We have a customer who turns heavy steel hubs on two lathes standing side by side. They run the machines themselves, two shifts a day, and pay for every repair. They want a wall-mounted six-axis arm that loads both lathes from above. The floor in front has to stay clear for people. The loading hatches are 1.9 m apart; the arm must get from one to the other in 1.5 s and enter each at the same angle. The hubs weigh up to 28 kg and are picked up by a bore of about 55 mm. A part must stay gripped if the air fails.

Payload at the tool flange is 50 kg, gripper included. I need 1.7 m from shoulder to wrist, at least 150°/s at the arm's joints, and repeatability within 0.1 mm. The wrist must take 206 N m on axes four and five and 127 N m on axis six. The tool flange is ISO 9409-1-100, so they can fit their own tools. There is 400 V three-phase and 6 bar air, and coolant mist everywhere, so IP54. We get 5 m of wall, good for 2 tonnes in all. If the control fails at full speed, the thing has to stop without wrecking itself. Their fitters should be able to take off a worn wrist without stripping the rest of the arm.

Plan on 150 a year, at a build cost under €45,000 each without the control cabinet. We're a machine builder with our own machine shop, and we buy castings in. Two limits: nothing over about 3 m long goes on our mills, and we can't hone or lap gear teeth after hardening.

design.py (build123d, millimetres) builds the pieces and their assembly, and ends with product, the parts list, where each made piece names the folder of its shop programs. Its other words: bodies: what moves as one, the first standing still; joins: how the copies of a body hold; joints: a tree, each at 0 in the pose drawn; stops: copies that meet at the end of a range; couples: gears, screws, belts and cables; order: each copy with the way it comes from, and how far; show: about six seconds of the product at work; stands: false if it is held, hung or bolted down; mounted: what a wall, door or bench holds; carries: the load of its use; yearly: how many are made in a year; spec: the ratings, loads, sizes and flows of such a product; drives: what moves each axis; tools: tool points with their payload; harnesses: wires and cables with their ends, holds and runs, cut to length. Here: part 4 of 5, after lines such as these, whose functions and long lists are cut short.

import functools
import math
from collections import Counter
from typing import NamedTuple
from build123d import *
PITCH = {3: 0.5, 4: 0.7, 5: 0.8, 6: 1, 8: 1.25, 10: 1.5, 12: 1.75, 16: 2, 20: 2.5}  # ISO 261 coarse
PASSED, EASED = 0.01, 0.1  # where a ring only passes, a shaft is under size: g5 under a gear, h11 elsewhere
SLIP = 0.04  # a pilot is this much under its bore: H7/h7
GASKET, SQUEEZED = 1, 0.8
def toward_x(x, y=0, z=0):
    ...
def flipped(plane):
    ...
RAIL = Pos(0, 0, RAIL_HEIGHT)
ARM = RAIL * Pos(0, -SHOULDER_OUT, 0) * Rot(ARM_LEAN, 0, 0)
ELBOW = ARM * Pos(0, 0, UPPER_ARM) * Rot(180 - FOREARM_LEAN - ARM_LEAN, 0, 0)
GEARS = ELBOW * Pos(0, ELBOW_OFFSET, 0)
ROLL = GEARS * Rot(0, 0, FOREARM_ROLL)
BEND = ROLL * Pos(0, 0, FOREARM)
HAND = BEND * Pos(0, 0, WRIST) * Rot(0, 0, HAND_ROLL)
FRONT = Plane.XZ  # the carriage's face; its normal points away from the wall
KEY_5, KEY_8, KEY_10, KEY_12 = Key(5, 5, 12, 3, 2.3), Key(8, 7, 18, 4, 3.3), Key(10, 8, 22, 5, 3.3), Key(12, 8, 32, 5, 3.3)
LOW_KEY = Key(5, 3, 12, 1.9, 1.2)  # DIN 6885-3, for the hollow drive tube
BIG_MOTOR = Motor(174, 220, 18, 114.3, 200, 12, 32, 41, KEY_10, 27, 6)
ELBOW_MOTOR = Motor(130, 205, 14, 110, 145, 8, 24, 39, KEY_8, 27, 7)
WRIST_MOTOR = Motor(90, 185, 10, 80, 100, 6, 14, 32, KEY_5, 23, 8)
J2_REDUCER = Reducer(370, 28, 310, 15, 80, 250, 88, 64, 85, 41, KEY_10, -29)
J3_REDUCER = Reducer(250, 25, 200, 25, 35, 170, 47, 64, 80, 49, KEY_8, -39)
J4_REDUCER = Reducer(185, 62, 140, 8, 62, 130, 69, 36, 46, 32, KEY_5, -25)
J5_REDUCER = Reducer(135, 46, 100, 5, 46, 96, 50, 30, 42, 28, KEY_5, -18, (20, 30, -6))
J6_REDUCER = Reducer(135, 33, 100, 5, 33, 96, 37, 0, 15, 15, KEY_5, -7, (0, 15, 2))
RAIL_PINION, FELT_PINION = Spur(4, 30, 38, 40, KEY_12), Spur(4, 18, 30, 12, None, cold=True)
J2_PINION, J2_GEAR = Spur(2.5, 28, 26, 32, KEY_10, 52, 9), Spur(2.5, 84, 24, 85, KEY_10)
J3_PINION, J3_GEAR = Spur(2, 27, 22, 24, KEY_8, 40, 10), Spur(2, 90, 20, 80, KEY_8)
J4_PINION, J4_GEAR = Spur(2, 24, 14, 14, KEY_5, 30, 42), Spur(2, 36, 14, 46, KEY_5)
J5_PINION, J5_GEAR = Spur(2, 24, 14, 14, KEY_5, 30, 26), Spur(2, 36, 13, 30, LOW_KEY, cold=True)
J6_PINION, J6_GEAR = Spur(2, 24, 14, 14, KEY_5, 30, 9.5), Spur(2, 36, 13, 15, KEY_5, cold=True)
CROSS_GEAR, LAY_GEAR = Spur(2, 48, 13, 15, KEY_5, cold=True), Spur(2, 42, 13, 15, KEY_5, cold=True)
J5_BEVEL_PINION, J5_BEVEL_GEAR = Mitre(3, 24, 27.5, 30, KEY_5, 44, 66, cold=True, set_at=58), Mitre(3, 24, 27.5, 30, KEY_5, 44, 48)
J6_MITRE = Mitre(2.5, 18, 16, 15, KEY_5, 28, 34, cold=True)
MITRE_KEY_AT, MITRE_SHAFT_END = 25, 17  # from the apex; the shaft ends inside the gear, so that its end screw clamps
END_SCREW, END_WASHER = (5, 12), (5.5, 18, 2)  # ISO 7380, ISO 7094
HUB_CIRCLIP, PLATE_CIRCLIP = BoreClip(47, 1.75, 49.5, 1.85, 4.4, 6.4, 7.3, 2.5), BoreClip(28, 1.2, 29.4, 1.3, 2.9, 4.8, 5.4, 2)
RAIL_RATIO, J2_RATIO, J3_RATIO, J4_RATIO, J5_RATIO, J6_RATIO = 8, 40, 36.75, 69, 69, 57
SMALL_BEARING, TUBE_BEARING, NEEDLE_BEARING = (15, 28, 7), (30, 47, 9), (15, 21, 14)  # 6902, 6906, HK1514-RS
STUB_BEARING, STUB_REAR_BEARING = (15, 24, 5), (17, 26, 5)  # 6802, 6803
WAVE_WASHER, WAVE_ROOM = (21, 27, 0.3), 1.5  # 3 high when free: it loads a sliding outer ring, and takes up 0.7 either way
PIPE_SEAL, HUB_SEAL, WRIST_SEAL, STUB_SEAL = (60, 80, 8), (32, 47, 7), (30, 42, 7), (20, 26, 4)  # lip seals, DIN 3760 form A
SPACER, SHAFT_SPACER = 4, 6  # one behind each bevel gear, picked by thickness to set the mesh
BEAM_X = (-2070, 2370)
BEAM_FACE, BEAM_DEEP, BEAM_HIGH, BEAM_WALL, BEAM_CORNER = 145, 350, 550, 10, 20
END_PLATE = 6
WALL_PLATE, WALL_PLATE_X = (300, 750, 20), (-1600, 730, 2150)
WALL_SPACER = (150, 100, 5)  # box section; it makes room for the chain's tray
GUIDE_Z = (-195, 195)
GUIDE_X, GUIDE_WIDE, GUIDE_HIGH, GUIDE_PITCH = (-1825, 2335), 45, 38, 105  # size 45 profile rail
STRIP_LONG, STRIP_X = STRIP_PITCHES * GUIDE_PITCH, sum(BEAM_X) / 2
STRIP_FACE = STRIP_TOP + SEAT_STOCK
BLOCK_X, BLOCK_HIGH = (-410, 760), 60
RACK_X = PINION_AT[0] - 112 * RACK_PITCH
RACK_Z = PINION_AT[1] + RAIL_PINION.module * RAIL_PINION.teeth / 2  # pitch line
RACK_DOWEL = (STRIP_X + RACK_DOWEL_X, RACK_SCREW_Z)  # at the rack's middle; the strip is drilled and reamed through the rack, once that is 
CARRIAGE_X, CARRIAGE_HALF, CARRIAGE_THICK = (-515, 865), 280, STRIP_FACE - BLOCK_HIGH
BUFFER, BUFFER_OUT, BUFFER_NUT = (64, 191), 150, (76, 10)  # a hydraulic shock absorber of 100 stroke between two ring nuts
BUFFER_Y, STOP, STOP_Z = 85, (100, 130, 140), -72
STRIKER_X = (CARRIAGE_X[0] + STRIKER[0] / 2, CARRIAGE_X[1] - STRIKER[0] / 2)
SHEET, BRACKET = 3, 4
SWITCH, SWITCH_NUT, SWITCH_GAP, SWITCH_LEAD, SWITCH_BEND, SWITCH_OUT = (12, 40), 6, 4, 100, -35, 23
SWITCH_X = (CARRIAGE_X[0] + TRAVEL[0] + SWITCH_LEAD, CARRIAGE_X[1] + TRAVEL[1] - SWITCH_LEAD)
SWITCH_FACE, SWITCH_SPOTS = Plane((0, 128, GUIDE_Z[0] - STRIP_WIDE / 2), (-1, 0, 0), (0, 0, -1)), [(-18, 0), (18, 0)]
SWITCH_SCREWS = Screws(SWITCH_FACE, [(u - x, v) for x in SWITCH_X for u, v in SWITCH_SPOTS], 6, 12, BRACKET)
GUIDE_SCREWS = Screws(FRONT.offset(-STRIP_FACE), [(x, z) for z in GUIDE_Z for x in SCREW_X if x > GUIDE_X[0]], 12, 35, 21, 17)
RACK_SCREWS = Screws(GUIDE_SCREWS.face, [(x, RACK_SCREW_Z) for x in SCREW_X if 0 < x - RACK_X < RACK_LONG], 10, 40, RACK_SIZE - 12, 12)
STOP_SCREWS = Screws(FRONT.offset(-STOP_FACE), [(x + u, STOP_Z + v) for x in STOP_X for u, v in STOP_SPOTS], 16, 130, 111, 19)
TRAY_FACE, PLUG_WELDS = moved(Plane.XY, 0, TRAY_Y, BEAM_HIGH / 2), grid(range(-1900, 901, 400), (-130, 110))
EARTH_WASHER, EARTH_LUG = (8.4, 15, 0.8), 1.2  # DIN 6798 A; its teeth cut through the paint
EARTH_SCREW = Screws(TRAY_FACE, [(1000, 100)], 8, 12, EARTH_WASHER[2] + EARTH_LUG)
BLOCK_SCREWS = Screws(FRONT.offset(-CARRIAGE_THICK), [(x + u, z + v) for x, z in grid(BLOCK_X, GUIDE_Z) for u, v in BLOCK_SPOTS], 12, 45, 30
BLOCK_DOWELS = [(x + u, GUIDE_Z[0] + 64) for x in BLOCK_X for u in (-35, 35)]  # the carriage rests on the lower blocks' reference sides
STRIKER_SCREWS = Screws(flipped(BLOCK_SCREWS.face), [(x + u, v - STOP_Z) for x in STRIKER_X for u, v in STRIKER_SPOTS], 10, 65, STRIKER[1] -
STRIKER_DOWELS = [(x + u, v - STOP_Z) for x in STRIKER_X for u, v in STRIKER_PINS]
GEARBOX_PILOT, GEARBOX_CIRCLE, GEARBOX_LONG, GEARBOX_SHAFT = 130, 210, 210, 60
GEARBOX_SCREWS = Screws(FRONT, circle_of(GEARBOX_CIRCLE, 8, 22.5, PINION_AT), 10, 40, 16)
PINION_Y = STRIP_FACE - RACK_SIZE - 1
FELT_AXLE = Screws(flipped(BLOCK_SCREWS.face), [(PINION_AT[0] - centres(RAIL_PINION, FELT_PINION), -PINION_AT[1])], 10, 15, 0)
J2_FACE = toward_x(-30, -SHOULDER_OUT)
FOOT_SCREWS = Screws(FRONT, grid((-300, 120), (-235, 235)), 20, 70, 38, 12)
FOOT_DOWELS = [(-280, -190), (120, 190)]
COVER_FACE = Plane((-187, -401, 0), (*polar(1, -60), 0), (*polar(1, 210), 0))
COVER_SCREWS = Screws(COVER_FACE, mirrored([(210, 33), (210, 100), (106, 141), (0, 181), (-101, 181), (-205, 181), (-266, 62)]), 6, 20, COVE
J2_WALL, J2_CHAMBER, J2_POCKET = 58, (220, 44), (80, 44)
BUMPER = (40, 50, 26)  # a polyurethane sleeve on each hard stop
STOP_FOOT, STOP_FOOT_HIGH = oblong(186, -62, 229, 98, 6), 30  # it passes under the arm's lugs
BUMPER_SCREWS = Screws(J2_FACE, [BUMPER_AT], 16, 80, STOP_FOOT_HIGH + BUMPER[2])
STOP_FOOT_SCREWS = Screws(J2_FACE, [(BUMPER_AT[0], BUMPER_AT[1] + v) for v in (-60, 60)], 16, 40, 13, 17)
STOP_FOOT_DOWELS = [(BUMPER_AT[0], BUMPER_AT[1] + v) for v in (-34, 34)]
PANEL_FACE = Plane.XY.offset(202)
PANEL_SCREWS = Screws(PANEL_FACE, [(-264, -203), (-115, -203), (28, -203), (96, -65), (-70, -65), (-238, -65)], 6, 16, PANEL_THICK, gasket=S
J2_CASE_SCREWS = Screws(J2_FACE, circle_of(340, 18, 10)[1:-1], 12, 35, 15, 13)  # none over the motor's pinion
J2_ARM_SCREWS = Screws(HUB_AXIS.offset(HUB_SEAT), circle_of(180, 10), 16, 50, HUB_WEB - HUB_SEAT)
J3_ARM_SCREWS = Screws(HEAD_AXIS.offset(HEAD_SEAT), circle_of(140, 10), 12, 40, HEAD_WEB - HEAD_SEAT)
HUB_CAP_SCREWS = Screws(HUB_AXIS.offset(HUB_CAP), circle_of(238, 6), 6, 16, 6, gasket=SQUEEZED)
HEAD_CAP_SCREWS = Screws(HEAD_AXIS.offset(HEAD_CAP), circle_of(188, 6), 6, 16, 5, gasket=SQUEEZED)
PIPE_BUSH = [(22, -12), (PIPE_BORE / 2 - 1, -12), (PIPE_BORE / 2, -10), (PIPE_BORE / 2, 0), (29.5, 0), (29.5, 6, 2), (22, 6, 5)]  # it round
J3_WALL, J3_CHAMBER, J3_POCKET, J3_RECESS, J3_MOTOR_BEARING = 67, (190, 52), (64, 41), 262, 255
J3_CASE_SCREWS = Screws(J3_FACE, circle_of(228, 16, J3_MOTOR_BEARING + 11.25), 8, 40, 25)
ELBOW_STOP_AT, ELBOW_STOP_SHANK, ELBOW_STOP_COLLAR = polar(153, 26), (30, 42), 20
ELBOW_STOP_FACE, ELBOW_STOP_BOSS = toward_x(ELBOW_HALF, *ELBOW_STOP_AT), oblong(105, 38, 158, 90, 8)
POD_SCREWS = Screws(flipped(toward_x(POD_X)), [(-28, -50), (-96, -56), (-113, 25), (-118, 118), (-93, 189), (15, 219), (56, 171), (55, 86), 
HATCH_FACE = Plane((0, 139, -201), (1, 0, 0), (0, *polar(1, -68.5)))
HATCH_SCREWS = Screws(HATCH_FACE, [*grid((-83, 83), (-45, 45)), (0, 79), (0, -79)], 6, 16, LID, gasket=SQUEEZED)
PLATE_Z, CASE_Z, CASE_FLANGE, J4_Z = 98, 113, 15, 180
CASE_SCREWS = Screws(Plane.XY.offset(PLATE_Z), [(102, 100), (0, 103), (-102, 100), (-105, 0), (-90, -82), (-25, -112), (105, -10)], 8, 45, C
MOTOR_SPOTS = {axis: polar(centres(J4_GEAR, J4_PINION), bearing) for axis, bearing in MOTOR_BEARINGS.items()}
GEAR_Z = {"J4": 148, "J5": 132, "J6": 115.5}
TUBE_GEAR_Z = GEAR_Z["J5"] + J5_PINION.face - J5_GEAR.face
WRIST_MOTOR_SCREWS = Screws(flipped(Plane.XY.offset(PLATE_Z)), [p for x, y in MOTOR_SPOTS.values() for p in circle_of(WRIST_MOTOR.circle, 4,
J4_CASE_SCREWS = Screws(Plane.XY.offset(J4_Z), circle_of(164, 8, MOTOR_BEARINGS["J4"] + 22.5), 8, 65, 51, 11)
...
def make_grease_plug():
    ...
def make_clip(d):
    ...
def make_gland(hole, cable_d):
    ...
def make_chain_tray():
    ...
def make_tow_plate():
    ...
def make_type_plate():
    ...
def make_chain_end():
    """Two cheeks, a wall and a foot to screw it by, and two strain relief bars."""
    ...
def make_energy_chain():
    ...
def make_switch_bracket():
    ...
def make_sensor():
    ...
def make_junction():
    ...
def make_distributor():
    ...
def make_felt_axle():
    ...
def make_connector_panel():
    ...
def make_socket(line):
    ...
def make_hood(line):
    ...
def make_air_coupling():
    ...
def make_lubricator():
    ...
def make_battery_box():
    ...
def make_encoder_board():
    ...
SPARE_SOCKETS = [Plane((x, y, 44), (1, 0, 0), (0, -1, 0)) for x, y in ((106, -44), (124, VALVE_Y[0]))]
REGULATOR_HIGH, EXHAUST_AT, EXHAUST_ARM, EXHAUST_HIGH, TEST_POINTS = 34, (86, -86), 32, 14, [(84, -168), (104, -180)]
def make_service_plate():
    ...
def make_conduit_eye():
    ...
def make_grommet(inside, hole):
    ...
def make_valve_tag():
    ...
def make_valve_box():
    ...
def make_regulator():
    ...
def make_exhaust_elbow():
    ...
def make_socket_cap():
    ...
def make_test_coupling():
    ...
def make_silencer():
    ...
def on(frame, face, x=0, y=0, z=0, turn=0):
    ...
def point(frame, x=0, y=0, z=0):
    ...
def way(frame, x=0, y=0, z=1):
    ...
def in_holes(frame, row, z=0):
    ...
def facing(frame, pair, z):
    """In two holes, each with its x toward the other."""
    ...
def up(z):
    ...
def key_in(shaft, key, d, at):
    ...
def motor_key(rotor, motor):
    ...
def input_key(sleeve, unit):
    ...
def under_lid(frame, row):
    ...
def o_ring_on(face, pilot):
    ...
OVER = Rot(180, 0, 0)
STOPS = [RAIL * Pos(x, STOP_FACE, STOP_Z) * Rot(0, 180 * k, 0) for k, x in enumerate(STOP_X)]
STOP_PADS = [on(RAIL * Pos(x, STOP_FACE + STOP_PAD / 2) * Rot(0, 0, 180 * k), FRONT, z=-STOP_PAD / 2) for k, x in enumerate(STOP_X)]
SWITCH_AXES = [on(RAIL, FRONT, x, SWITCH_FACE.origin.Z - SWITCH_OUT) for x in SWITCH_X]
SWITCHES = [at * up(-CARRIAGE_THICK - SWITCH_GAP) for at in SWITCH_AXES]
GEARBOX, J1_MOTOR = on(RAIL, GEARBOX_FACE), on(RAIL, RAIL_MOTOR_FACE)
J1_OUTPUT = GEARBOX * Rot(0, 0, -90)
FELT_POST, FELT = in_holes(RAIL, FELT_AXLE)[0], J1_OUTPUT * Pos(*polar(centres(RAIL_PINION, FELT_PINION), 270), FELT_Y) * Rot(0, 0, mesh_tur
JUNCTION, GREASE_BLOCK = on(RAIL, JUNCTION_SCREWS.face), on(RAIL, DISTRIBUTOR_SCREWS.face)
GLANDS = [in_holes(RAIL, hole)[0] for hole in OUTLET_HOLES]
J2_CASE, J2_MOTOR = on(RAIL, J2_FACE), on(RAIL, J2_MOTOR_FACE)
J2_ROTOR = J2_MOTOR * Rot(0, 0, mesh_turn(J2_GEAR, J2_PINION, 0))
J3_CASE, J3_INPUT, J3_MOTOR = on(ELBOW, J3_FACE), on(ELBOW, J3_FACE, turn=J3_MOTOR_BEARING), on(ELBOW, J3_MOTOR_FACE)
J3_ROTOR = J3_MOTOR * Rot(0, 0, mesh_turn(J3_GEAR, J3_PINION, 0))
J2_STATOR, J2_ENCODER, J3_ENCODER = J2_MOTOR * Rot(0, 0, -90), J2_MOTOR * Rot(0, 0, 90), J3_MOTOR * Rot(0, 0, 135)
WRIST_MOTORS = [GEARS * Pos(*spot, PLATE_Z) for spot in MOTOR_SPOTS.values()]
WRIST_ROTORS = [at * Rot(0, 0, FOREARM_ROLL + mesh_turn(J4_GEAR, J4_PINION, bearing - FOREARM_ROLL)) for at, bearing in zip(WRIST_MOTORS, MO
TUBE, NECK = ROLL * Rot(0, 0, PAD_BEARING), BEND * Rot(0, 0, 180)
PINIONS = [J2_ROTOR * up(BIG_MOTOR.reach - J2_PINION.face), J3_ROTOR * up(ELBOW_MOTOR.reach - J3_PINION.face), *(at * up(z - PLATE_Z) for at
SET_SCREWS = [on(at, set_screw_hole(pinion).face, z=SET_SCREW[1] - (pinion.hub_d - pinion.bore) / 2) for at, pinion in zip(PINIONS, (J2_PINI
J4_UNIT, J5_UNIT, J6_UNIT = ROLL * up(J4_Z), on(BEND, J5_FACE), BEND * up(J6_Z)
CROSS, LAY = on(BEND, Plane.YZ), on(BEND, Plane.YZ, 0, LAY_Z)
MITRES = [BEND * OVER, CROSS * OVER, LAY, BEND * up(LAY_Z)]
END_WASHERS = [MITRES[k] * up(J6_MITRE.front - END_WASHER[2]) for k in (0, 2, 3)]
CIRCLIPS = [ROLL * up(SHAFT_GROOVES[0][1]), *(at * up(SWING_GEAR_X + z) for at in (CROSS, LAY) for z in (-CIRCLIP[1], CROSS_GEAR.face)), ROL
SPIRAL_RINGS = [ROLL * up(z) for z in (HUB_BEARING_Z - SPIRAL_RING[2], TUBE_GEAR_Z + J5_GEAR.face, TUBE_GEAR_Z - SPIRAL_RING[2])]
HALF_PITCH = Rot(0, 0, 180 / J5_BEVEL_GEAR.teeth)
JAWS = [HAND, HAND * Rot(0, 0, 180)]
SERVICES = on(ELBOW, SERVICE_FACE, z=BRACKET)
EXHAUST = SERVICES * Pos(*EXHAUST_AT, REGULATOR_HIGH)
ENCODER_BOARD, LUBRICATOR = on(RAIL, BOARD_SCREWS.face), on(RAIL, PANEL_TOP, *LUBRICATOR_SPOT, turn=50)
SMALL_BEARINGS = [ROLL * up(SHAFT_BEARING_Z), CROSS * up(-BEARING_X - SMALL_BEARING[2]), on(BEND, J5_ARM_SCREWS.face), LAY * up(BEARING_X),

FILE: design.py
TUBE_BEARINGS = [ROLL * up(HUB_BEARING_Z), BEND * up(NECK_END), BEND * up(QUILL_SEAT)]
DIAMOND_PINS = [*facing(TUBE, J4_HUB_HOLES[2], -10), *facing(TUBE, FOREARM_HOLES[4], -10)]  # beside a pilot, both pins are relieved
FOOT_PINS, CASE_PINS = facing(RAIL, dowel_holes(FRONT, FOOT_DOWELS), -20), facing(GEARS, PLATE_HOLES[1], -25)
DOWELS = [*in_holes(BEND, J6_HOLES[2], -10), *in_holes(HAND, ADAPTER_HOLES[2], -10),
          *(on(RAIL, BLOCK_SCREWS.face, *spot, -10) for spot in BLOCK_DOWELS)]
LARGE_DOWELS = [FOOT_PINS[0], *(on(RAIL, face, *spot, -20) for face, spots in ((J2_FACE, STOP_FOOT_DOWELS), (STRIKER_SCREWS.face, STRIKER_DOWELS)) for spot in spots)]
PIPE_BUSHES = [at for row, pipe in ((J2_ARM_SCREWS, J2_REDUCER.output + J2_WALL), (J3_ARM_SCREWS, J3_REDUCER.output + J3_WALL)) for at in (on(ARM, row.face, z=-pipe) * OVER, on(ARM, row.face, z=row.grip))]
GREASE_PLUGS = [on(frame, hole.face, z=-1) for frame, holes in ((RAIL, BASE_GREASE), (ELBOW, ELBOW_GREASE), (GEARS, CASE_GREASE), (BEND, (*WRIST_GREASE, SWING_GREASE, *J6_GREASE))) for hole in holes]
RAIL_CLIPS, GREASE_CLIPS, ENCODER_CLIPS = ([at * Rot(0, 0, -90) for at in in_holes(RAIL, row)] for row in (RAIL_CLIP_SCREWS, GREASE_CLIP_SCREWS, ENCODER_CLIP_SCREWS))
CONDUIT_CLIP = in_holes(BEND, CONDUIT_CLIP_SCREW)[0] * Rot(0, 0, -CONDUIT_LEAN)

ARM_CLIPS = [in_holes(RAIL, BASE_CLIP_SCREW)[0] * Rot(0, 0, 208), in_holes(ARM, HUB_CLIP_SCREW)[0] * Rot(0, 0, -37),
             in_holes(ARM, HEAD_CLIP_SCREW)[0] * Rot(0, 0, -15), in_holes(ELBOW, ELBOW_CLIP_SCREW)[0] * Rot(0, 0, 135)]
EYES = [on(ELBOW, SERVICE_FACE, CONDUIT_SPOT[0], SERVICE_BEND - 1.5 * BRACKET, CONDUIT_SPOT[1]) * Rot(90, 0, 0), on(TUBE, GUIDE_PAD, 0, EYE_BEND + 1.5 * BRACKET, EYE_HIGH) * Rot(-90, 0, 0)]
EARTH_POINTS = in_holes(RAIL, EARTH_SCREW) + in_holes(ARM, ARM_EARTH_SCREW)
SCREW_ROWS = [(body, frame, row) for body, frame, rows in (
    ("beam", RAIL, (GUIDE_SCREWS, RACK_SCREWS, STOP_SCREWS, EARTH_SCREW, ANCHOR_SCREWS, SWITCH_SCREWS)),
    ("carriage", RAIL, (BLOCK_SCREWS, STRIKER_SCREWS, TOW_SCREWS, CHAIN_SCREWS, GREASE_CLIP_SCREWS, TYPE_PLATE_SCREWS, JUNCTION_SCREWS, DISTRIBUTOR_SCREWS, GEARBOX_SCREWS, RAIL_MOTOR_SCREWS,
                        RAIL_CLIP_SCREWS, ENCODER_CLIP_SCREWS, FOOT_SCREWS, J2_CASE_SCREWS, J2_MOTOR_SCREWS, BUMPER_SCREWS, STOP_FOOT_SCREWS, BASE_CLIP_SCREW,
                        COVER_SCREWS, PANEL_SCREWS, SOCKET_SCREWS, BATTERY_SCREWS, BOARD_SCREWS)),
    ("upper arm", ARM, (J2_ARM_SCREWS, J3_ARM_SCREWS, ARM_EARTH_SCREW, HUB_CLIP_SCREW, HEAD_CLIP_SCREW, HUB_CAP_SCREWS, HEAD_CAP_SCREWS)),
    ("elbow", ELBOW, (J3_CASE_SCREWS, J3_MOTOR_SCREWS, ELBOW_CLIP_SCREW, POD_SCREWS, HATCH_SCREWS, SERVICE_SCREWS, VALVE_SCREWS, TAG_SCREWS, BLANKING_SCREW)),
    ("elbow", GEARS, (CASE_SCREWS, WRIST_MOTOR_SCREWS, J4_CASE_SCREWS)),
    ("forearm", TUBE, (J4_HUB_SCREWS, FOREARM_SCREWS, EYE_SCREWS)),
    ("forearm", BEND, (NECK_SCREWS, J5_CASE_SCREWS, CUP_SCREWS, SIDE_SCREWS)),
    ("swing", BEND, (J5_ARM_SCREWS, BRIDGE_SCREWS, SWING_SCREWS, J6_CASE_SCREWS, CONDUIT_ARM_SCREWS, STATOR_SCREWS, CONDUIT_CLIP_SCREW)),
    ("hand", HAND, (FLANGE_SCREWS, SWIVEL_SCREWS, ADAPTER_SCREWS, GRIPPER_SCREWS)), *(("hand", at, (END_BLOCK_SCREWS,)) for at in JAWS),
    ("jaw", JAWS[0], (JAW_SCREWS,)),
    ("other jaw", JAWS[1], (JAW_SCREWS,))) for row in rows]


def screws(m, length):
    return [at * make_screw(m, length) for _, frame, row in SCREW_ROWS if (row.m, row.length) == (m, length) for at in in_holes(frame, row, row.gasket + row.grip)]


if __name__ == "__main__":
    end_plate, wall_plate, guide, block = make_end_plate(), make_wall_plate(), make_guide_rail(), make_runner_block()
    wall_spacer, stop_pad, stop_block, striker = make_wall_spacer(), make_stop_pad(), make_stop_block(), make_striker()
    buffer, buffer_nut, bracket, sensor, chain_end = make_buffer(), make_buffer_nut(), make_switch_bracket(), make_sensor(), make_chain_end()
    big_stator, big_rotor, big_brake, big_encoder = make_stator(BIG_MOTOR), make_rotor(BIG_MOTOR), make_brake(BIG_MOTOR), make_encoder(BIG_MOTOR)
    stator, rotor, brake, encoder = make_stator(WRIST_MOTOR), make_rotor(WRIST_MOTOR), make_brake(WRIST_MOTOR), make_encoder(WRIST_MOTOR)
    mitre, spacer, tube_spacer, pipe_bush = make_mitre(J6_MITRE), make_turned(SMALL_SPACER), make_turned(TUBE_SPACER), make_turned(PIPE_BUSH)
    ledge, jaw, end_block, finger, socket_cap, test_coupling = make_ledge(), make_gripper_jaw(), make_gripper_end_block(), make_finger(), make_socket_cap(), make_test_coupling()
    assembly = Compound(children=[
        RAIL * make_beam(),  # Beam-1
        *[on(RAIL, toward_x(x)) * end_plate for x in (BEAM_X[0] - END_PLATE, BEAM_X[1])],  # End plate
        *[RAIL * Pos(x, BEAM_FACE + BEAM_DEEP) * wall_spacer for x in WALL_PLATE_X],  # Wall spacer
        *[on(RAIL, FRONT, x, 0, -BEAM_FACE - BEAM_DEEP - WALL_SPACER[1] - WALL_PLATE[2]) * wall_plate for x in WALL_PLATE_X],  # Wall plate
        RAIL * Pos(STRIP_X, 0, GUIDE_Z[0]) * make_guide_strip(),  # Guide strip-1
        RAIL * Pos(STRIP_X, 0, GUIDE_Z[1]) * make_rack_strip(),  # Rack strip-1
        *[RAIL * Pos(STRIP_X, 0, z) * Rot(0, turn, 0) * ledge for z, turn in ((GUIDE_Z[0] - GUIDE_WIDE / 2, 0), (GUIDE_Z[1] + RACK_BACK, 180))],  # Ledge
        *[RAIL * up(z) * guide for z in GUIDE_Z],  # Guide rail
        RAIL * Pos(RACK_X, STRIP_FACE, RACK_Z) * make_rack(),  # Rack-1
        on(RAIL, RACK_SCREWS.face, *RACK_DOWEL, -12) * make_dowel(8, 50),  # Dowel 8x50-1
        *[at * stop_pad for at in STOP_PADS],  # Stop pad
        *[at * stop_block for at in STOPS],  # Stop block
        *[on(at, BUFFER_FACE) * buffer for at in STOPS],  # Buffer
        *[on(at, BUFFER_FACE, z=z) * buffer_nut for at in STOPS for z in (0, -STOP[0] - BUFFER_NUT[1])],  # Buffer nut
        *[on(RAIL, SWITCH_FACE, -x) * bracket for x in SWITCH_X],  # Switch bracket
        *[at * sensor for at in SWITCHES],  # Overtravel switch
        *[at * up(z - SWITCH_FACE.origin.Y - SWITCH_BEND) * make_switch_nut() for at in SWITCH_AXES for z in (BRACKET - SWITCH_NUT, 2 * BRACKET)],  # Switch nut
        *[at * make_ring(*EARTH_WASHER) for at in EARTH_POINTS],  # Earth lock washer
        on(RAIL, TRAY_FACE) * make_chain_tray(),  # Chain tray-1
        *[on(RAIL, face) * chain_end for face in (CHAIN_ANCHOR, CHAIN_TOW)],  # Chain end
        on(RAIL, TRAY_FACE, z=SHEET) * make_energy_chain(),  # Energy chain-1
        *[RAIL * Pos(x, 0, z) * block for x in BLOCK_X for z in GUIDE_Z],  # Runner block
        RAIL * make_carriage(),  # Carriage-1
        *[RAIL * Pos(x, CARRIAGE_THICK, STOP_Z) * striker for x in STRIKER_X],  # Striker
        on(RAIL, TOW_FACE) * make_tow_plate(),  # Tow plate-1
        on(RAIL, TYPE_PLATE_SCREWS.face) * make_type_plate(),  # Type plate-1
        JUNCTION * make_junction(),  # Grease junction-1
        GREASE_BLOCK * make_distributor(),  # Grease distributor-1
        FELT_POST * make_felt_axle(),  # Felt axle-1
        FELT * make_spur(FELT_PINION),  # Felt pinion-1
        GEARBOX * make_gearbox_case(),  # Gearbox case-1
        GEARBOX * make_gearbox_input(),  # Gearbox input-1
        J1_OUTPUT * make_gearbox_output(),  # Gearbox output-1
        key_in(J1_OUTPUT, KEY_12, RAIL_PINION.bore, PINION_Y + RAIL_PINION.face / 2),  # Key 12x32-1
        J1_OUTPUT * up(PINION_Y) * make_spur(RAIL_PINION),  # Rail pinion-1
        *[at * big_stator for at in (J1_MOTOR, J2_STATOR)],  # Large stator
        *[at * big_rotor for at in (J1_MOTOR, J2_ROTOR)],  # Large rotor
        *[at * big_brake for at in (J1_MOTOR, J2_MOTOR)],  # Large brake
        *[at * big_encoder for at in (J1_MOTOR, J2_ENCODER)],  # Large encoder
        motor_key(J1_MOTOR, BIG_MOTOR),  # Key 10x22-1
        RAIL * make_base(),  # Base-1
        *[at * make_dowel(12, 40) for at in LARGE_DOWELS],  # Dowel 12x40
        FOOT_PINS[1] * make_diamond_pin(12, 40, (20, 40)),  # Diamond pin 12x40-1
        on(RAIL, COVER_FACE, z=SQUEEZED) * make_shoulder_cover(),  # Shoulder cover-1
        J2_CASE * make_shoulder_stop(),  # Shoulder stop-1
        in_holes(RAIL, BUMPER_SCREWS, STOP_FOOT_HIGH)[0] * make_ring(*BUMPER),  # Shoulder bumper-1
        motor_key(J2_ROTOR, BIG_MOTOR),  # Key 10x22-2
        PINIONS[0] * make_spur(J2_PINION),  # J2 pinion-1
        input_key(J2_CASE, J2_REDUCER),  # Key 10x22-3
        J2_CASE * up(-J2_REDUCER.reach) * make_spur(J2_GEAR),  # J2 gear-1
        J2_CASE * make_reducer_case(J2_REDUCER, J2_CASE_SCREWS),  # J2 reducer case-1
        J2_CASE * make_reducer_input(J2_REDUCER),  # J2 reducer input-1
        on(ARM, J2_ARM_SCREWS.face, z=-J2_REDUCER.output) * make_reducer_output(J2_REDUCER, J2_ARM_SCREWS),  # J2 reducer output-1
        on(ARM, J2_ARM_SCREWS.face) * make_turned(J2_PIPE),  # J2 cable pipe-1
        *[at * up(-deep - PIPE_SEAL[2] - 0.5) * make_seal(*PIPE_SEAL) for at, (_, deep) in ((J2_CASE, J2_CHAMBER), (J3_CASE, J3_CHAMBER))],  # Pipe seal
        on(RAIL, PANEL_FACE, z=SQUEEZED) * make_connector_panel(),  # Connector panel-1
        on(RAIL, PANEL_TOP, *SOCKET_SPOTS["signal"]) * make_socket("signal"),  # Panel socket-1
        on(RAIL, PANEL_TOP, *SOCKET_SPOTS["power"]) * make_socket("power"),  # Power socket-1
        on(RAIL, PANEL_TOP, *SOCKET_SPOTS["signal"], SOCKET_HIGH) * make_hood("signal"),  # Signal plug-1
        on(RAIL, PANEL_TOP, *SOCKET_SPOTS["power"], SOCKET_HIGH) * make_hood("power"),  # Power plug-1
        on(RAIL, PANEL_TOP, *HOSE_SPOT) * make_air_coupling(),  # Air coupling-1
        LUBRICATOR * make_lubricator(),  # Lubricator-1
        on(RAIL, BATTERY_SCREWS.face) * make_battery_box(),  # Battery box-1
        ENCODER_BOARD * make_encoder_board(),  # Encoder board-1
        *[at * make_standoff(3, BOARD_DROP, 6) for at in in_holes(RAIL, BOARD_SCREWS, -BOARD_DROP)],  # Board standoff
        GLANDS[0] * make_gland(OUTLET_HOLES[0], RAIL_BUNDLE),  # Cable gland-1
        GLANDS[1] * make_gland(OUTLET_HOLES[1], ENCODER_CABLE),  # Encoder gland-1
        *[at * make_clip(GREASE_BUNDLE) for at in GREASE_CLIPS + ENCODER_CLIPS],  # Tube clip
        *[at * make_clip(RAIL_BUNDLE) for at in RAIL_CLIPS],  # Small clip
        *[at * make_clip(ARM_BUNDLE) for at in ARM_CLIPS],  # Large clip
        in_holes(RAIL, BASE_POST)[0] * make_standoff(6, 2 * POST, 10),  # Long post-1
        *[at * make_standoff(6, 3 * POST, 10) for at in in_holes(ARM, HUB_POST) + in_holes(ELBOW, ELBOW_POST)],  # Hub post
        in_holes(ARM, HEAD_POST)[0] * make_standoff(6, POST, 10),  # Short post-1
        *[at * pipe_bush for at in PIPE_BUSHES],  # Pipe bush
        ARM * make_upper_arm(),  # Upper arm-1
        on(ARM, HUB_CAP_SCREWS.face, z=SQUEEZED) * make_shoulder_cap(),  # Shoulder cap-1
        on(ARM, HEAD_CAP_SCREWS.face, z=SQUEEZED) * make_elbow_cap(),  # Elbow cap-1
        on(ARM, J3_ARM_SCREWS.face, z=-J3_REDUCER.output) * make_reducer_output(J3_REDUCER, J3_ARM_SCREWS),  # J3 reducer output-1
        on(ARM, J3_ARM_SCREWS.face) * make_turned(J3_PIPE),  # J3 cable pipe-1
        J3_CASE * make_reducer_case(J3_REDUCER, J3_CASE_SCREWS),  # J3 reducer case-1
        J3_INPUT * make_reducer_input(J3_REDUCER),  # J3 reducer input-1
        J3_INPUT * up(-J3_REDUCER.reach) * make_spur(J3_GEAR),  # J3 gear-1
        PINIONS[1] * make_spur(J3_PINION),  # J3 pinion-1
        motor_key(J3_ROTOR, ELBOW_MOTOR),  # Key 8x18-1
        input_key(J3_INPUT, J3_REDUCER),  # Key 8x18-2
        J3_MOTOR * make_stator(ELBOW_MOTOR),  # Elbow stator-1
        J3_ROTOR * make_rotor(ELBOW_MOTOR),  # Elbow rotor-1
        J3_MOTOR * make_brake(ELBOW_MOTOR),  # Elbow brake-1
        J3_ENCODER * make_encoder(ELBOW_MOTOR),  # Elbow encoder-1
        ELBOW * make_elbow_housing(),  # Elbow housing-1
        on(ELBOW, ELBOW_STOP_FACE) * make_turned(ELBOW_STOP),  # Elbow stop-1
        on(ELBOW, ELBOW_STOP_FACE, z=ELBOW_STOP_COLLAR) * make_ring(*BUMPER),  # Elbow bumper-1
        on(ELBOW, POD_SCREWS.face, z=SQUEEZED) * make_pod_cover(),  # Pod cover-1
        on(ELBOW, HATCH_FACE, z=SQUEEZED) * make_hatch_cover(),  # Hatch cover-1
        on(ELBOW, SERVICE_FACE) * make_service_plate(),  # Service plate-1
        SERVICES * make_valve_box(),  # Valve box-1
        SERVICES * make_regulator(),  # Regulator-1
        EXHAUST * make_exhaust_elbow(),  # Exhaust elbow-1
        on(EXHAUST, FRONT, -EXHAUST_ARM, EXHAUST_HIGH, 8) * make_silencer(),  # Silencer-1
        *[on(SERVICES, socket) * socket_cap for socket in SPARE_SOCKETS],  # Socket cap
        *[SERVICES * Pos(*spot, REGULATOR_HIGH) * test_coupling for spot in TEST_POINTS],  # Test coupling
        on(ELBOW, TAG_SCREWS.face) * make_valve_tag(),  # Valve tag-1
        GEARS * make_motor_plate(),  # Motor plate-1
        GEARS * make_gear_case(),  # Gear case-1
        *[at * stator for at in WRIST_MOTORS],  # Wrist stator
        *[at * rotor for at in WRIST_ROTORS],  # Wrist rotor
        *[at * brake for at in WRIST_MOTORS],  # Wrist brake
        *[at * encoder for at in WRIST_MOTORS],  # Wrist encoder
        PINIONS[2] * make_spur(J4_PINION),  # J4 pinion-1
        PINIONS[3] * make_spur(J5_PINION),  # J5 pinion-1
        PINIONS[4] * make_spur(J6_PINION),  # J6 pinion-1
        ROLL * up(GEAR_Z["J4"]) * make_spur(J4_GEAR),  # J4 gear-1
        ROLL * up(TUBE_GEAR_Z) * make_spur(J5_GEAR),  # J5 gear-1
        ROLL * up(GEAR_Z["J6"]) * make_spur(J6_GEAR),  # J6 gear-1
        motor_key(WRIST_ROTORS[0], WRIST_MOTOR),  # Key 5x12-1
        motor_key(WRIST_ROTORS[1], WRIST_MOTOR),  # Key 5x12-2
        motor_key(WRIST_ROTORS[2], WRIST_MOTOR),  # Key 5x12-3
        input_key(J4_UNIT, J4_REDUCER),  # Key 5x12-4
        key_in(ROLL, LOW_KEY, TUBE_D, TUBE_KEY),  # Low key-1
        key_in(NECK, KEY_5, TUBE_BEARING[0], -J5_BEVEL_PINION.set_at),  # Key 5x12-5
        key_in(ROLL, KEY_5, SMALL_BEARING[0], SHAFT_KEY),  # Key 5x12-6
        key_in(BEND, KEY_5, SMALL_BEARING[0], -MITRE_KEY_AT),  # Key 5x12-7
        input_key(J5_UNIT * HALF_PITCH, J5_REDUCER),  # Key 5x12-8

        key_in(CROSS, KEY_5, SMALL_BEARING[0], CROSS_KEYS[0]),  # Key 5x12-9
        key_in(CROSS, KEY_5, SMALL_BEARING[0], CROSS_KEYS[1]),  # Key 5x12-10
        key_in(LAY, KEY_5, SMALL_BEARING[0], LAY_KEYS[0]),  # Key 5x12-11
        key_in(LAY, KEY_5, SMALL_BEARING[0], LAY_KEYS[1]),  # Key 5x12-12
        input_key(J6_UNIT, J6_REDUCER),  # Key 5x12-13
        GEARS * up(J4_Z) * make_reducer_case(J4_REDUCER, J4_CASE_SCREWS),  # J4 reducer case-1
        J4_UNIT * make_reducer_input(J4_REDUCER),  # J4 reducer input-1
        J4_UNIT * make_reducer_output(J4_REDUCER, J4_HUB_SCREWS),  # J4 reducer output-1
        TUBE * make_forearm_hub(),  # Forearm hub-1
        TUBE * make_forearm(),  # Forearm-1
        on(TUBE, GUIDE_PAD) * make_conduit_eye(),  # Conduit eye-1
        EYES[0] * make_grommet(*GROMMET),  # Grommet-1
        EYES[1] * make_grommet(*GUIDE_RING),  # Guide ring-1
        ROLL * make_drive_tube(),  # Drive tube-1
        ROLL * make_drive_shaft(),  # Drive shaft-1
        NECK * make_j5_quill(),  # J5 quill-1
        BEND * make_j6_stub(),  # J6 stub-1
        *[on(ROLL, face, z=-deep) * make_ring(NEEDLE_BEARING[0] + SLIP, *NEEDLE_BEARING[1:]) for face, deep in zip(TUBE_ENDS, NEEDLE_DEPTHS)],  # Needle bearing
        *[at * make_inner_ring(*SMALL_BEARING) for at in SMALL_BEARINGS],  # Inner ring 6902
        *[at * make_outer_ring(*SMALL_BEARING) for at in SMALL_BEARINGS],  # Outer ring 6902
        *[at * make_inner_ring(*TUBE_BEARING) for at in TUBE_BEARINGS],  # Inner ring 6906
        *[at * make_outer_ring(*TUBE_BEARING) for at in TUBE_BEARINGS],  # Outer ring 6906
        BEND * up(STUB_SEATS[0]) * make_inner_ring(*STUB_BEARING),  # Inner ring 6802-1
        BEND * up(STUB_SEATS[0]) * make_outer_ring(*STUB_BEARING),  # Outer ring 6802-1
        BEND * up(STUB_SEATS[1]) * make_inner_ring(*STUB_REAR_BEARING),  # Inner ring 6803-1
        BEND * up(STUB_SEATS[1]) * make_outer_ring(*STUB_REAR_BEARING),  # Outer ring 6803-1
        *[SMALL_BEARINGS[k] * up(z) * make_wave_washer() for k, z in ((2, SMALL_BEARING[2]), (3, -WAVE_ROOM))],  # Wave washer
        *[at * make_spiral_ring() for at in SPIRAL_RINGS],  # Spiral ring
        ROLL * up(HUB_GROOVE[1]) * make_bore_circlip(HUB_CIRCLIP),  # Hub circlip-1
        GEARS * up(PLATE_GROOVE[1]) * make_bore_circlip(PLATE_CIRCLIP),  # Plate circlip-1
        *[at * make_circlip() for at in CIRCLIPS],  # Circlip
        *[at * make_ring(*END_WASHER) for at in END_WASHERS],  # End washer
        *[at * OVER * make_end_screw() for at in END_WASHERS],  # End screw
        ROLL * up(HUB_SEAL_Z) * OVER * make_seal(*HUB_SEAL, EASED),  # Hub seal-1
        BEND * up(WRIST_SEAL_Z) * make_seal(*WRIST_SEAL, EASED),  # Wrist seal-1
        BEND * up(STUB_SEAL_Z) * make_seal(*STUB_SEAL, EASED),  # Stub seal-1
        BEND * make_turned(NECK_SLEEVE),  # Neck sleeve-1
        *[at * tube_spacer for at in (BEND * up(NECK_SEAT), CROSS * up(J5_BEVEL_GEAR.back))],  # Tube spacer
        *[at * spacer for at in (ROLL * up(GEAR_Z["J6"] - SHAFT_SPACER), *(MITRES[k] * up(BEARING_X) * OVER for k in (1, 2, 0)))],  # Shaft spacer
        BEND * make_wrist_body(),  # Wrist body-1
        on(BEND, CUP_FACE) * make_bearing_cup(),  # Bearing cup-1
        on(BEND, SIDE_FACE, z=SQUEEZED) * make_wrist_cover(),  # Wrist cover-1
        PINIONS[5] * make_mitre(J5_BEVEL_PINION),  # J5 bevel pinion-1
        CROSS * HALF_PITCH * make_mitre(J5_BEVEL_GEAR),  # J5 bevel gear-1
        *[at * mitre for at in MITRES],  # J6 mitre gear
        CROSS * make_cross_shaft(),  # Cross shaft-1
        LAY * make_lay_shaft(),  # Lay shaft-1
        CROSS * up(SWING_GEAR_X) * make_spur(CROSS_GEAR),  # Cross gear-1
        LAY * up(SWING_GEAR_X) * make_spur(LAY_GEAR),  # Lay gear-1
        J5_UNIT * make_reducer_case(J5_REDUCER, J5_CASE_SCREWS),  # J5 reducer case-1
        J5_UNIT * HALF_PITCH * make_reducer_input(J5_REDUCER),  # J5 reducer input-1
        J5_UNIT * make_reducer_output(J5_REDUCER, J5_ARM_SCREWS),  # J5 reducer output-1
        BEND * make_swing_arm(),  # Swing arm-1
        on(BEND, SWING_SCREWS.face, z=SQUEEZED) * make_swing_cover(),  # Swing cover-1
        BEND * make_j6_housing(),  # J6 housing-1
        J6_UNIT * make_reducer_case(J6_REDUCER, J6_CASE_SCREWS),  # J6 reducer case-1
        J6_UNIT * make_reducer_input(J6_REDUCER),  # J6 reducer input-1
        on(HAND, FLANGE_SCREWS.face, z=-J6_REDUCER.output) * make_reducer_output(J6_REDUCER, FLANGE_SCREWS),  # J6 reducer output-1
        HAND * make_tool_flange(),  # Tool flange-1
        HAND * make_adapter(),  # Adapter-1
        HAND * make_swivel_rotor(),  # Swivel rotor-1
        BEND * make_swivel_stator(),  # Swivel stator-1
        on(BEND, SWING_FLANK) * make_conduit_arm(),  # Conduit arm-1
        CONDUIT_CLIP * make_clip(CONDUIT),  # Conduit clip-1
        HAND * make_gripper_body(),  # Gripper body-1
        *[at * end_block for at in JAWS],  # Gripper end block
        *[at * jaw for at in JAWS],  # Gripper jaw
        *[at * finger for at in JAWS],  # Finger
        under_lid(RAIL, COVER_SCREWS) * make_shoulder_gasket(),  # Shoulder gasket-1
        under_lid(RAIL, PANEL_SCREWS) * make_panel_gasket(),  # Panel gasket-1
        under_lid(ARM, HUB_CAP_SCREWS) * make_hub_gasket(),  # Hub gasket-1
        under_lid(ARM, HEAD_CAP_SCREWS) * make_head_gasket(),  # Head gasket-1
        under_lid(ELBOW, POD_SCREWS) * make_pod_gasket(),  # Pod gasket-1
        under_lid(ELBOW, HATCH_SCREWS) * make_hatch_gasket(),  # Hatch gasket-1
        under_lid(BEND, SIDE_SCREWS) * make_wrist_gasket(),  # Wrist gasket-1
        under_lid(BEND, SWING_SCREWS) * make_swing_gasket(),  # Swing gasket-1
        o_ring_on(J2_CASE * OVER, J2_REDUCER.pilot),  # O ring 310-1
        o_ring_on(J3_CASE * OVER, J3_REDUCER.pilot),  # O ring 200-1
        o_ring_on(J4_UNIT * OVER, J4_REDUCER.pilot),  # O ring 140-1
        *[o_ring_on(at * OVER, J5_REDUCER.pilot) for at in (J5_UNIT, J6_UNIT)],  # O ring 100
        o_ring_on(J2_MOTOR, BIG_MOTOR.pilot),  # O ring 114-1
        o_ring_on(J3_MOTOR, ELBOW_MOTOR.pilot),  # O ring 110-1
        *[o_ring_on(at, WRIST_MOTOR.pilot) for at in WRIST_MOTORS],  # O ring 80
        *[on(ELBOW, SERVICE_FACE, *spot, BRACKET / 2) * make_o_ring(*VALVE_RING) for spot in VALVE_INLETS],  # O ring 21
        o_ring_on(on(RAIL, BATTERY_SCREWS.face) * OVER, BATTERY_BUSH_D),  # O ring 12-1
        *[at * make_set_screw() for at in SET_SCREWS],  # Set screw
        *[at * make_dowel(8, 20) for at in DOWELS],  # Dowel 8x20
        *[at * make_diamond_pin(8, 20, (10, 20)) for at in DIAMOND_PINS],  # Diamond pin 8x20
        CASE_PINS[0] * make_dowel(8, 35),  # Dowel 8x35-1
        CASE_PINS[1] * make_diamond_pin(8, 35, (0, 10), (25, 35)),  # Diamond pin 8x35-1
        *[at * make_grease_plug() for at in GREASE_PLUGS],  # Grease plug
        *screws(3, 6),  # Screw M3x6
        *screws(3, 8),  # Screw M3x8
        *screws(4, 10),  # Screw M4x10
        *screws(5, 12),  # Screw M5x12
        *screws(5, 16),  # Screw M5x16
        *screws(5, 25),  # Screw M5x25
        *screws(5, 30),  # Screw M5x30
        *screws(6, 10),  # Screw M6x10
        *screws(6, 12),  # Screw M6x12
        *screws(6, 16),  # Screw M6x16
        *screws(6, 20),  # Screw M6x20
        *screws(6, 40),  # Screw M6x40
        *screws(6, 50),  # Screw M6x50
        *screws(8, 12),  # Screw M8x12
        *screws(8, 20),  # Screw M8x20
        *screws(8, 25),  # Screw M8x25
        *screws(8, 30),  # Screw M8x30
        *screws(8, 35),  # Screw M8x35
        *screws(8, 40),  # Screw M8x40
        *screws(8, 45),  # Screw M8x45
        *screws(8, 50),  # Screw M8x50
        *screws(8, 65),  # Screw M8x65
        *screws(10, 30),  # Screw M10x30
        *screws(10, 40),  # Screw M10x40
        *screws(10, 50),  # Screw M10x50
        *screws(10, 65),  # Screw M10x65
        *screws(12, 30),  # Screw M12x30
        *screws(12, 35),  # Screw M12x35
        *screws(12, 40),  # Screw M12x40
        *screws(12, 45),  # Screw M12x45
        *screws(16, 40),  # Screw M16x40
        *screws(16, 50),  # Screw M16x50
        *screws(16, 80),  # Screw M16x80
        *screws(16, 130),  # Screw M16x130
        *screws(20, 70),  # Screw M20x70
    ])


# ---- Product
def named(*lists):
    """Copies from lists of names: a bare name is its first copy, and 'Wall plate-1..3' the first three."""
    items = [item.partition("-") for text in lists for item in text.split(", ")]
    return [name if name[0] == "@" else f"{name}-{k}" for name, _, span in items for ends in [(span or "1").split("..")] for k in range(int(ends[0]), int(ends[-1]) + 1)]


def screw_copies(wanted):
    count, copies = Counter(), []
    for body, frame, row in SCREW_ROWS:
        for _ in row.spots:
            count[row.m, row.length] += 1
            copies += [f"Screw M{row.m}x{row.length}-{count[row.m, row.length]}"] * wanted(body, frame, row)
    return copies


def made(material, finish, names):
    return {name: {"folder": name.lower().replace(" ", "_"), "material": material, "finish": finish} for name in names.split(", ")}


def bought(name, material, finish, grams, *threads, **words):
    return {"bought": name, "material": material, "finish": finish, "grams": grams, **({"threads": list(threads)} if threads else {}), **words}


def tapped(*rows):
    return [{"male": False, "d": row.tap, "pitch": PITCH[row.tap], "from": point(row.face.location, *spot), "to": point(row.face.location, *spot, -row.tap_depth)} for row in rows for spot in row.spots]


def thread(d, z0, z1, pitch=0, male=True):
    return {"male": male, "d": d, "pitch": pitch or PITCH[d], "from": [0, 0, z0], "to": [0, 0, z1]}


def servo(prefix, name, grams):
    parts = (("stator", "steel", "black paint"), ("rotor", "steel", "steel"), ("brake", "steel", "black paint"), ("encoder", "PBT-GF30", "#d8323c plastic"))
    return {f"{prefix} {part}": bought(f"AC servo motor 400 V {name}, with 24 V brake and absolute encoder", *look, g) for (part, *look), g in zip(parts, grams)}


def reducer(axis, name, unit, row, finish, grams):
    parts = (("case", finish, []), ("output", "blackened steel", [row.tapped(Plane.XY.offset(unit.output))]), ("input", "steel", [] if unit.bore else [end_hole(flipped(Plane.XY.offset(-unit.reach)))]))
    return {f"{axis} reducer {part}": bought(name, "alloy steel 42CrMo4", look, g, *tapped(*holes)) for (part, look, holes), g in zip(parts, grams)}


def standoff(m, high, stud, grams):
    return bought(f"male-female hexagon standoff M{m} x {high} + {stud}, brass", "brass", "brass", grams, thread(m, 0, -stud), thread(m, high, high - stud - 1, male=False))


def hinge(name, parent, frame, moves=None, **words):
    return {"name": name, "type": "hinge", "on": parent, "moves": moves or name, "at": point(frame), "axis": way(frame), **words}


def couple(follows, drive, ratio, between, **words):
    return {"follows": follows, "drive": drive, "ratio": ratio, "between": named(between), **words}


def put(names, frame, travel, x=0, y=0, z=0):
    """They come in along the frame's z, or from the way given in it; a negative travel is from the other side."""
    side = math.copysign(1, travel)
    return {"put": named(names), "from": way(frame, side * x, side * y, side * (z or not (x or y))), "travel": abs(travel)}


def led(names, frame, *moves):
    return {"put": named(names), "path": [way(frame, *move) for move in moves]}


def screwed(row, at=None, deep=5):
    frame = next(f for _, f, r in SCREW_ROWS if r is row and (at is None or f is at))
    return {"put": screw_copies(lambda _, f, r: r is row and f is frame), "from": way(on(frame, row.face)), "travel": row.length + row.sink + deep}


def from_the_side(row, frame):
    """Screws round a flange, each brought in sideways over its hole."""
    return [led(copy, frame, (0, 0, row.length + 2), (x, y, 0)) for copy, (x, y) in zip(screwed(row)["put"], row.spots)]


def singly(step):
    return [step | {"put": [copy]} for copy in step["put"]]


def group(name, *steps):
    return {"group": name, "steps": [{"put": named(steps[0])}, *steps[1:]]}


def motor_parts(prefix, k=1):
    return ", ".join(f"{prefix} {part}-{k}" for part in ("stator", "rotor", "brake", "encoder"))


def reducer_parts(axis):
    return ", ".join(f"{axis} reducer {part}" for part in ("case", "output", "input"))


def keyed(key, gear, frame, travel):
    return put(key, frame, 10, x=1), put(gear, frame, travel)


def pinion_on(key, pinion, rotor, k):
    return *keyed(key, pinion, rotor, 50), put(f"Set screw-{k}", SET_SCREWS[k - 1], 15)


def clipped_on(gear, shaft, key, circlip):
    return put(f"Circlip-{circlip}", shaft, 30), led(f"Key 5x12-{key}", shaft, (4, 0, 0), (0, 0, 30)), put(gear, shaft, 30), put(f"Circlip-{circlip + 1}", shaft, 30)


def plugged(*numbers):
    return [put(f"Grease plug-{k}", GREASE_PLUGS[k - 1], 30) for k in numbers]


YELLOW, BLACK, GREY = "#f7cf1e paint", "#17171a paint", "#6d7572 paint"
GUIDE, VALVE = "linear guide size 45: profile rail with chamfered ends, flanged ball blocks", "valve terminal: three 5/2 spring-return solenoid valves 24 V DC with check valve, regulator and I/O module, IP65"
PLANETARY, FELT_UNIT = f"low-backlash planetary gearbox {RAIL_RATIO}:1, 450 N m", f"felt lubricating pinion, module {FELT_PINION.module}, {FELT_PINION.teeth} teeth, on a drilled axle M{FELT_AXLE.m}"
GRIPPER = "parallel gripper with double-acting air cylinder of 140 bore, gripping spring, pressure-holding valve and synchronising rack, 8500 N at 6 bar"
SIGNAL_CONNECTOR = "heavy-duty connector size 10B, EMC: panel housing with locking lever, hood with screen gland, 42 crimp contacts of 10 A"
POWER_CONNECTOR = "heavy-duty connector size 24B, 500 V, EMC: panel housing with locking lever, hood with screen gland, three modules of 4 x 40 A, three of 8 x 16 A, earth on the frame"
CHAIN = f"energy chain {CHAIN_END[2]} x {CHAIN_THICK}, pitch {CHAIN_PITCH}, R{CHAIN_RADIUS}, with end brackets and strain relief"
VALVE_PARTS = "Valve box, Regulator, Exhaust elbow, Silencer, Socket cap-1..2, Test coupling-1..2"
SWIVEL = f"through-bore rotary feed-through for a flange of {FLANGE_D}: two air ways of 10 bar, three slip rings of 24 V and 1 A, 120 rpm, IP65"
RAIL_RATE = math.radians(RAIL_PINION.module * RAIL_PINION.teeth / 2)  # mm a degree
BODIES = {
    "beam": "Beam",
    "carriage": "Carriage, Runner block-1..4, Dowel 8x20-4..7, Striker-1..2, Tow plate, Chain end-2, Energy chain, Type plate, Grease junction, Grease distributor, Felt axle, Gearbox case, "
                "Large stator-1..2, Large brake-1..2, Large encoder-1..2, Base, Dowel 12x40-1..7, Diamond pin 12x40, Shoulder cover, Shoulder stop, Shoulder bumper, J2 reducer case, Pipe seal, "
                "Connector panel, Panel socket, Power socket, Signal plug, Power plug, Air coupling, Lubricator, Battery box, Encoder board, Board standoff-1..4, Cable gland, Encoder gland, "
                "Small clip-1..2, Large clip, Long post, Grease plug-1..3, Tube clip-1..6, Shoulder gasket, Panel gasket, O ring 310, O ring 114, O ring 12",
    "felt pinion": "Felt pinion",
    "rail pinion": "Gearbox output, Key 12x32, Rail pinion",
    "J1 rotor": "Large rotor, Key 10x22, Gearbox input",
    "J2 rotor": "Large rotor-2, Key 10x22-2, J2 pinion, Set screw",
    "J2 input": "J2 reducer input, Key 10x22-3, J2 gear",
    "upper arm": "Upper arm, J2 reducer output, J2 cable pipe, J3 reducer output, J3 cable pipe, Shoulder cap, Elbow cap, Large clip-2..3, Hub post, Short post, Pipe bush-1..4, Hub gasket, Head gasket, Earth lock washer-2",
    "elbow": "Elbow housing, Elbow stop, Elbow bumper, J3 reducer case, Pipe seal-2, Elbow stator, Elbow brake, Elbow encoder, Pod cover, Hatch cover, Large clip-4, Hub post-2, Service plate, Valve tag, "
             f"{VALVE_PARTS}, Grommet, Motor plate, Gear case, Wrist stator-1..3, Wrist brake-1..3, Wrist encoder-1..3, J4 reducer case, Outer ring 6902, Plate circlip, Dowel 8x35, Diamond pin 8x35, Grease plug-4..7, "
             "Pod gasket, Hatch gasket, O ring 200, O ring 110, O ring 140, O ring 80-1..3, O ring 21-1..2",
    "J3 rotor": "Elbow rotor, Key 8x18, J3 pinion, Set screw-2",
    "J3 input": "J3 reducer input, Key 8x18-2, J3 gear",
    **{f"{axis} rotor": f"Wrist rotor-{k}, Key 5x12-{k}, {axis} pinion, Set screw-{k + 2}" for k, axis in enumerate(MOTOR_SPOTS, 1)},
    "J4 input": "J4 reducer input, Key 5x12-4, J4 gear",
    "forearm": "Forearm, J4 reducer output, Forearm hub, Conduit eye, Guide ring, Outer ring 6906-1..3, Hub circlip, Hub seal, Wrist seal, Neck sleeve, Wrist body, Bearing cup, Outer ring 6902-2, Wrist cover, "
               "J5 reducer case, Diamond pin 8x20-1..4, Grease plug-8..12, Wrist gasket, O ring 100",
    "drive tube": "Drive tube, J5 quill, Low key, Key 5x12-5, J5 gear, J5 bevel pinion, Set screw-6, Tube spacer, Spiral ring-1..3, Inner ring 6906-1..3, Needle bearing-1..2, Outer ring 6802, Outer ring 6803, Stub seal",
    "drive shaft": "Drive shaft, J6 stub, Key 5x12-6..7, J6 gear, J6 mitre gear, Shaft spacer, Shaft spacer-4, Circlip, Circlip-6, End washer, End screw, Inner ring 6902, Inner ring 6802, Inner ring 6803",
    "J5 input": "J5 reducer input, Key 5x12-8, J5 bevel gear, Tube spacer-2",
    "swing": "Swing arm, J5 reducer output, Swing cover, J6 housing, J6 reducer case, Outer ring 6902-3..5, Wave washer-1..2, Dowel 8x20-1..2, Grease plug-13..15, Swing gasket, O ring 100-2, "
             "Swivel stator, Conduit arm, Conduit clip",
    "cross shaft": "Cross shaft, Key 5x12-9..10, J6 mitre gear-2, Cross gear, Circlip-2..3, Shaft spacer-2, Inner ring 6902-2..3",
    "lay shaft": "Lay shaft, Key 5x12-11..12, J6 mitre gear-3, Lay gear, Circlip-4..5, Shaft spacer-3, End washer-2, End screw-2, Inner ring 6902-4..5",
    "J6 input": "J6 reducer input, Key 5x12-13, J6 mitre gear-4, End washer-3, End screw-3",
    "hand": "Tool flange, J6 reducer output, Adapter, Swivel rotor, Gripper body, Gripper end block-1..2, Dowel 8x20-3",
    "jaw": "Gripper jaw, Finger",
    "other jaw": "Gripper jaw-2, Finger-2"}
# The larger gears and the motors' pinions are shrunk on
PRESSED = {
    "Rack strip": "Dowel 8x50", "Carriage": "Dowel 12x40, Diamond pin 12x40, Dowel 12x40-4..7, Dowel 8x20-4..7", "Gearbox output": "Rail pinion",
    "Base": "Pipe seal, Dowel 12x40-2..3", "Large rotor-2": "J2 pinion", "J2 reducer input": "J2 gear", "J2 reducer output": "J2 cable pipe", "J2 cable pipe": "Pipe bush", "Upper arm": "Pipe bush-2, Pipe bush-4",
    "Elbow housing": "Pipe seal-2, Elbow stop", "Elbow rotor": "J3 pinion", "J3 reducer input": "J3 gear", "J3 reducer output": "J3 cable pipe", "J3 cable pipe": "Pipe bush-3",
    **{f"Wrist rotor-{k}": f"{axis} pinion" for k, axis in enumerate(MOTOR_SPOTS, 1)}, "J4 reducer input": "J4 gear", "Motor plate": "Outer ring 6902, Dowel 8x35, Diamond pin 8x35",
    "Forearm hub": "Outer ring 6906, Hub seal, Diamond pin 8x20-1..2", "Forearm": "Diamond pin 8x20-3..4", "Wrist body": "Outer ring 6906-2..3", "Neck sleeve": "Wrist seal",
    "Drive tube": "Inner ring 6906, Needle bearing-1..2", "Drive shaft": "Inner ring 6902", "J5 quill": "Inner ring 6906-2..3, Outer ring 6802, Outer ring 6803, Stub seal",
    "J6 stub": "Inner ring 6802, Inner ring 6803", "J5 reducer input": "J5 bevel gear", "Bearing cup": "Outer ring 6902-2", "J6 housing": "Dowel 8x20-1..2",
    "Cross shaft": "Inner ring 6902-2..3", "Lay shaft": "Inner ring 6902-4..5", "Adapter": "Dowel 8x20-3"}
# Retaining compound keeps the gears that slide on cold from fretting on their keys, and grease from passing round the neck's seal; the bumpers are bonded
GLUED = {"Drive tube": "J5 gear", "J5 quill": "J5 bevel pinion", "Drive shaft": "J6 gear", "J6 stub": "J6 mitre gear", "Cross shaft": "J6 mitre gear-2, Cross gear", "Lay shaft": "J6 mitre gear-3, Lay gear",
         "J6 reducer input": "J6 mitre gear-4", "Wrist body": "Neck sleeve", "Shoulder stop": "Shoulder bumper", "Elbow stop": "Elbow bumper"}
WELDED = {"Beam": "End plate-1..2, Wall spacer-1..3, Guide strip, Rack strip, Stop pad-1..2, Chain tray", "Guide strip": "Ledge", "Rack strip": "Ledge-2",
          **{f"Wall spacer-{k}": f"Wall plate-{k}" for k in (1, 2, 3)}}


def bearing(size, k):
    return f"Inner ring {size}-{k}, Outer ring {size}-{k}"


RAIL_STEPS = [
    {"put": named("Beam")}, put("End plate", RAIL, -50, x=1), put("End plate-2", RAIL, 50, x=1), put("Wall spacer-1..3", RAIL, 50, y=1), put("Wall plate-1..3", RAIL, 50, y=1),
    put("Guide strip, Rack strip", RAIL, -50, y=1), put("Ledge-1..2", RAIL, -50, y=1), put("Stop pad-1..2", RAIL, -50, y=1), put("Chain tray", RAIL, 120),
    put("Guide rail-1..2", RAIL, -50, y=1), screwed(GUIDE_SCREWS), put("Rack", RAIL, -80, y=1), screwed(RACK_SCREWS), put("Dowel 8x50", RAIL, -80, y=1),
    put("Chain end", RAIL, 120), screwed(ANCHOR_SCREWS), put("Earth lock washer", RAIL, 20), screwed(EARTH_SCREW),
    group("carriage", "Carriage", put("Tow plate", RAIL, 30, y=1), screwed(TOW_SCREWS), put("Dowel 12x40, Diamond pin 12x40", RAIL, -50, y=1),
          put("Dowel 8x20-4..7, Dowel 12x40-4..7", RAIL, 30, y=1), put("Striker-1..2", RAIL, 30, y=1), screwed(STRIKER_SCREWS),
          put("Type plate", RAIL, -30, y=1), screwed(TYPE_PLATE_SCREWS), put("Grease junction", RAIL, -40, y=1), screwed(JUNCTION_SCREWS),
          put("Grease distributor, Tube clip-1..4", RAIL, 60, y=1), screwed(DISTRIBUTOR_SCREWS), screwed(GREASE_CLIP_SCREWS), put("Felt axle, Felt pinion", RAIL, 80, y=1),
          put("Runner block-1..4", RAIL, 70, y=1), screwed(BLOCK_SCREWS)),
    put("@carriage", RAIL, -3000, x=1), put("Chain end-2, Energy chain", RAIL, 160), screwed(CHAIN_SCREWS),
    *(group(f"stop {k}", f"Stop block-{k}", put(f"Buffer-{k}", at, 200, x=1), put(f"Buffer nut-{2 * k - 1}", at, 160, x=1), put(f"Buffer nut-{2 * k}", at, -90, x=1)) for k, at in enumerate(STOPS, 1)),
    put("@stop 1", RAIL, -200, y=1), put("@stop 2", RAIL, -200, y=1), screwed(STOP_SCREWS),
    *(group(f"switch {k}", f"Switch bracket-{k}", put(f"Overtravel switch-{k}", at, 40), put(f"Switch nut-{2 * k - 1}", at, -60), put(f"Switch nut-{2 * k}", at, 40)) for k, at in enumerate(SWITCHES, 1)),
    put("@switch 1", RAIL, -60), put("@switch 2", RAIL, -60), screwed(SWITCH_SCREWS),
    group("gearbox", "Gearbox case, Gearbox output, Gearbox input", *keyed("Key 12x32", "Rail pinion", J1_OUTPUT, 50)), put("@gearbox", GEARBOX, -180), screwed(GEARBOX_SCREWS, deep=GEARBOX_LONG),
    group("J1 motor", motor_parts("Large"), put("Key 10x22", J1_MOTOR, 10, x=1)), put("@J1 motor", J1_MOTOR, -60), screwed(RAIL_MOTOR_SCREWS)]

SHOULDER_STEPS = [
    group("J2 reducer", reducer_parts("J2"), *keyed("Key 10x22-3", "J2 gear", J2_CASE, -40), put("J2 cable pipe", J2_CASE, 160), put("O ring 310", J2_CASE, -30)),
    group("J2 motor", motor_parts("Large", 2), *pinion_on("Key 10x22-2", "J2 pinion", J2_ROTOR, 1), put("O ring 114", J2_MOTOR, 50)),
    group("base", "Base", put("Pipe seal", J2_CASE, 250), put("@J2 reducer", J2_CASE, 250), screwed(J2_CASE_SCREWS), put("@J2 motor", J2_MOTOR, -320), screwed(J2_MOTOR_SCREWS),
          put("Dowel 12x40-2..3", J2_CASE, 120), put("Shoulder stop", J2_CASE, 100), put("Shoulder bumper", J2_CASE, 80), screwed(BUMPER_SCREWS), screwed(STOP_FOOT_SCREWS),
          put("Long post, Pipe bush", J2_CASE, -30), put("Cable gland, Encoder gland", J2_CASE, 60), *plugged(1, 2, 3)),
    put("@base", RAIL, -500, y=1), screwed(FOOT_SCREWS), put("Upper arm", J2_CASE, 70), screwed(J2_ARM_SCREWS, deep=120)]
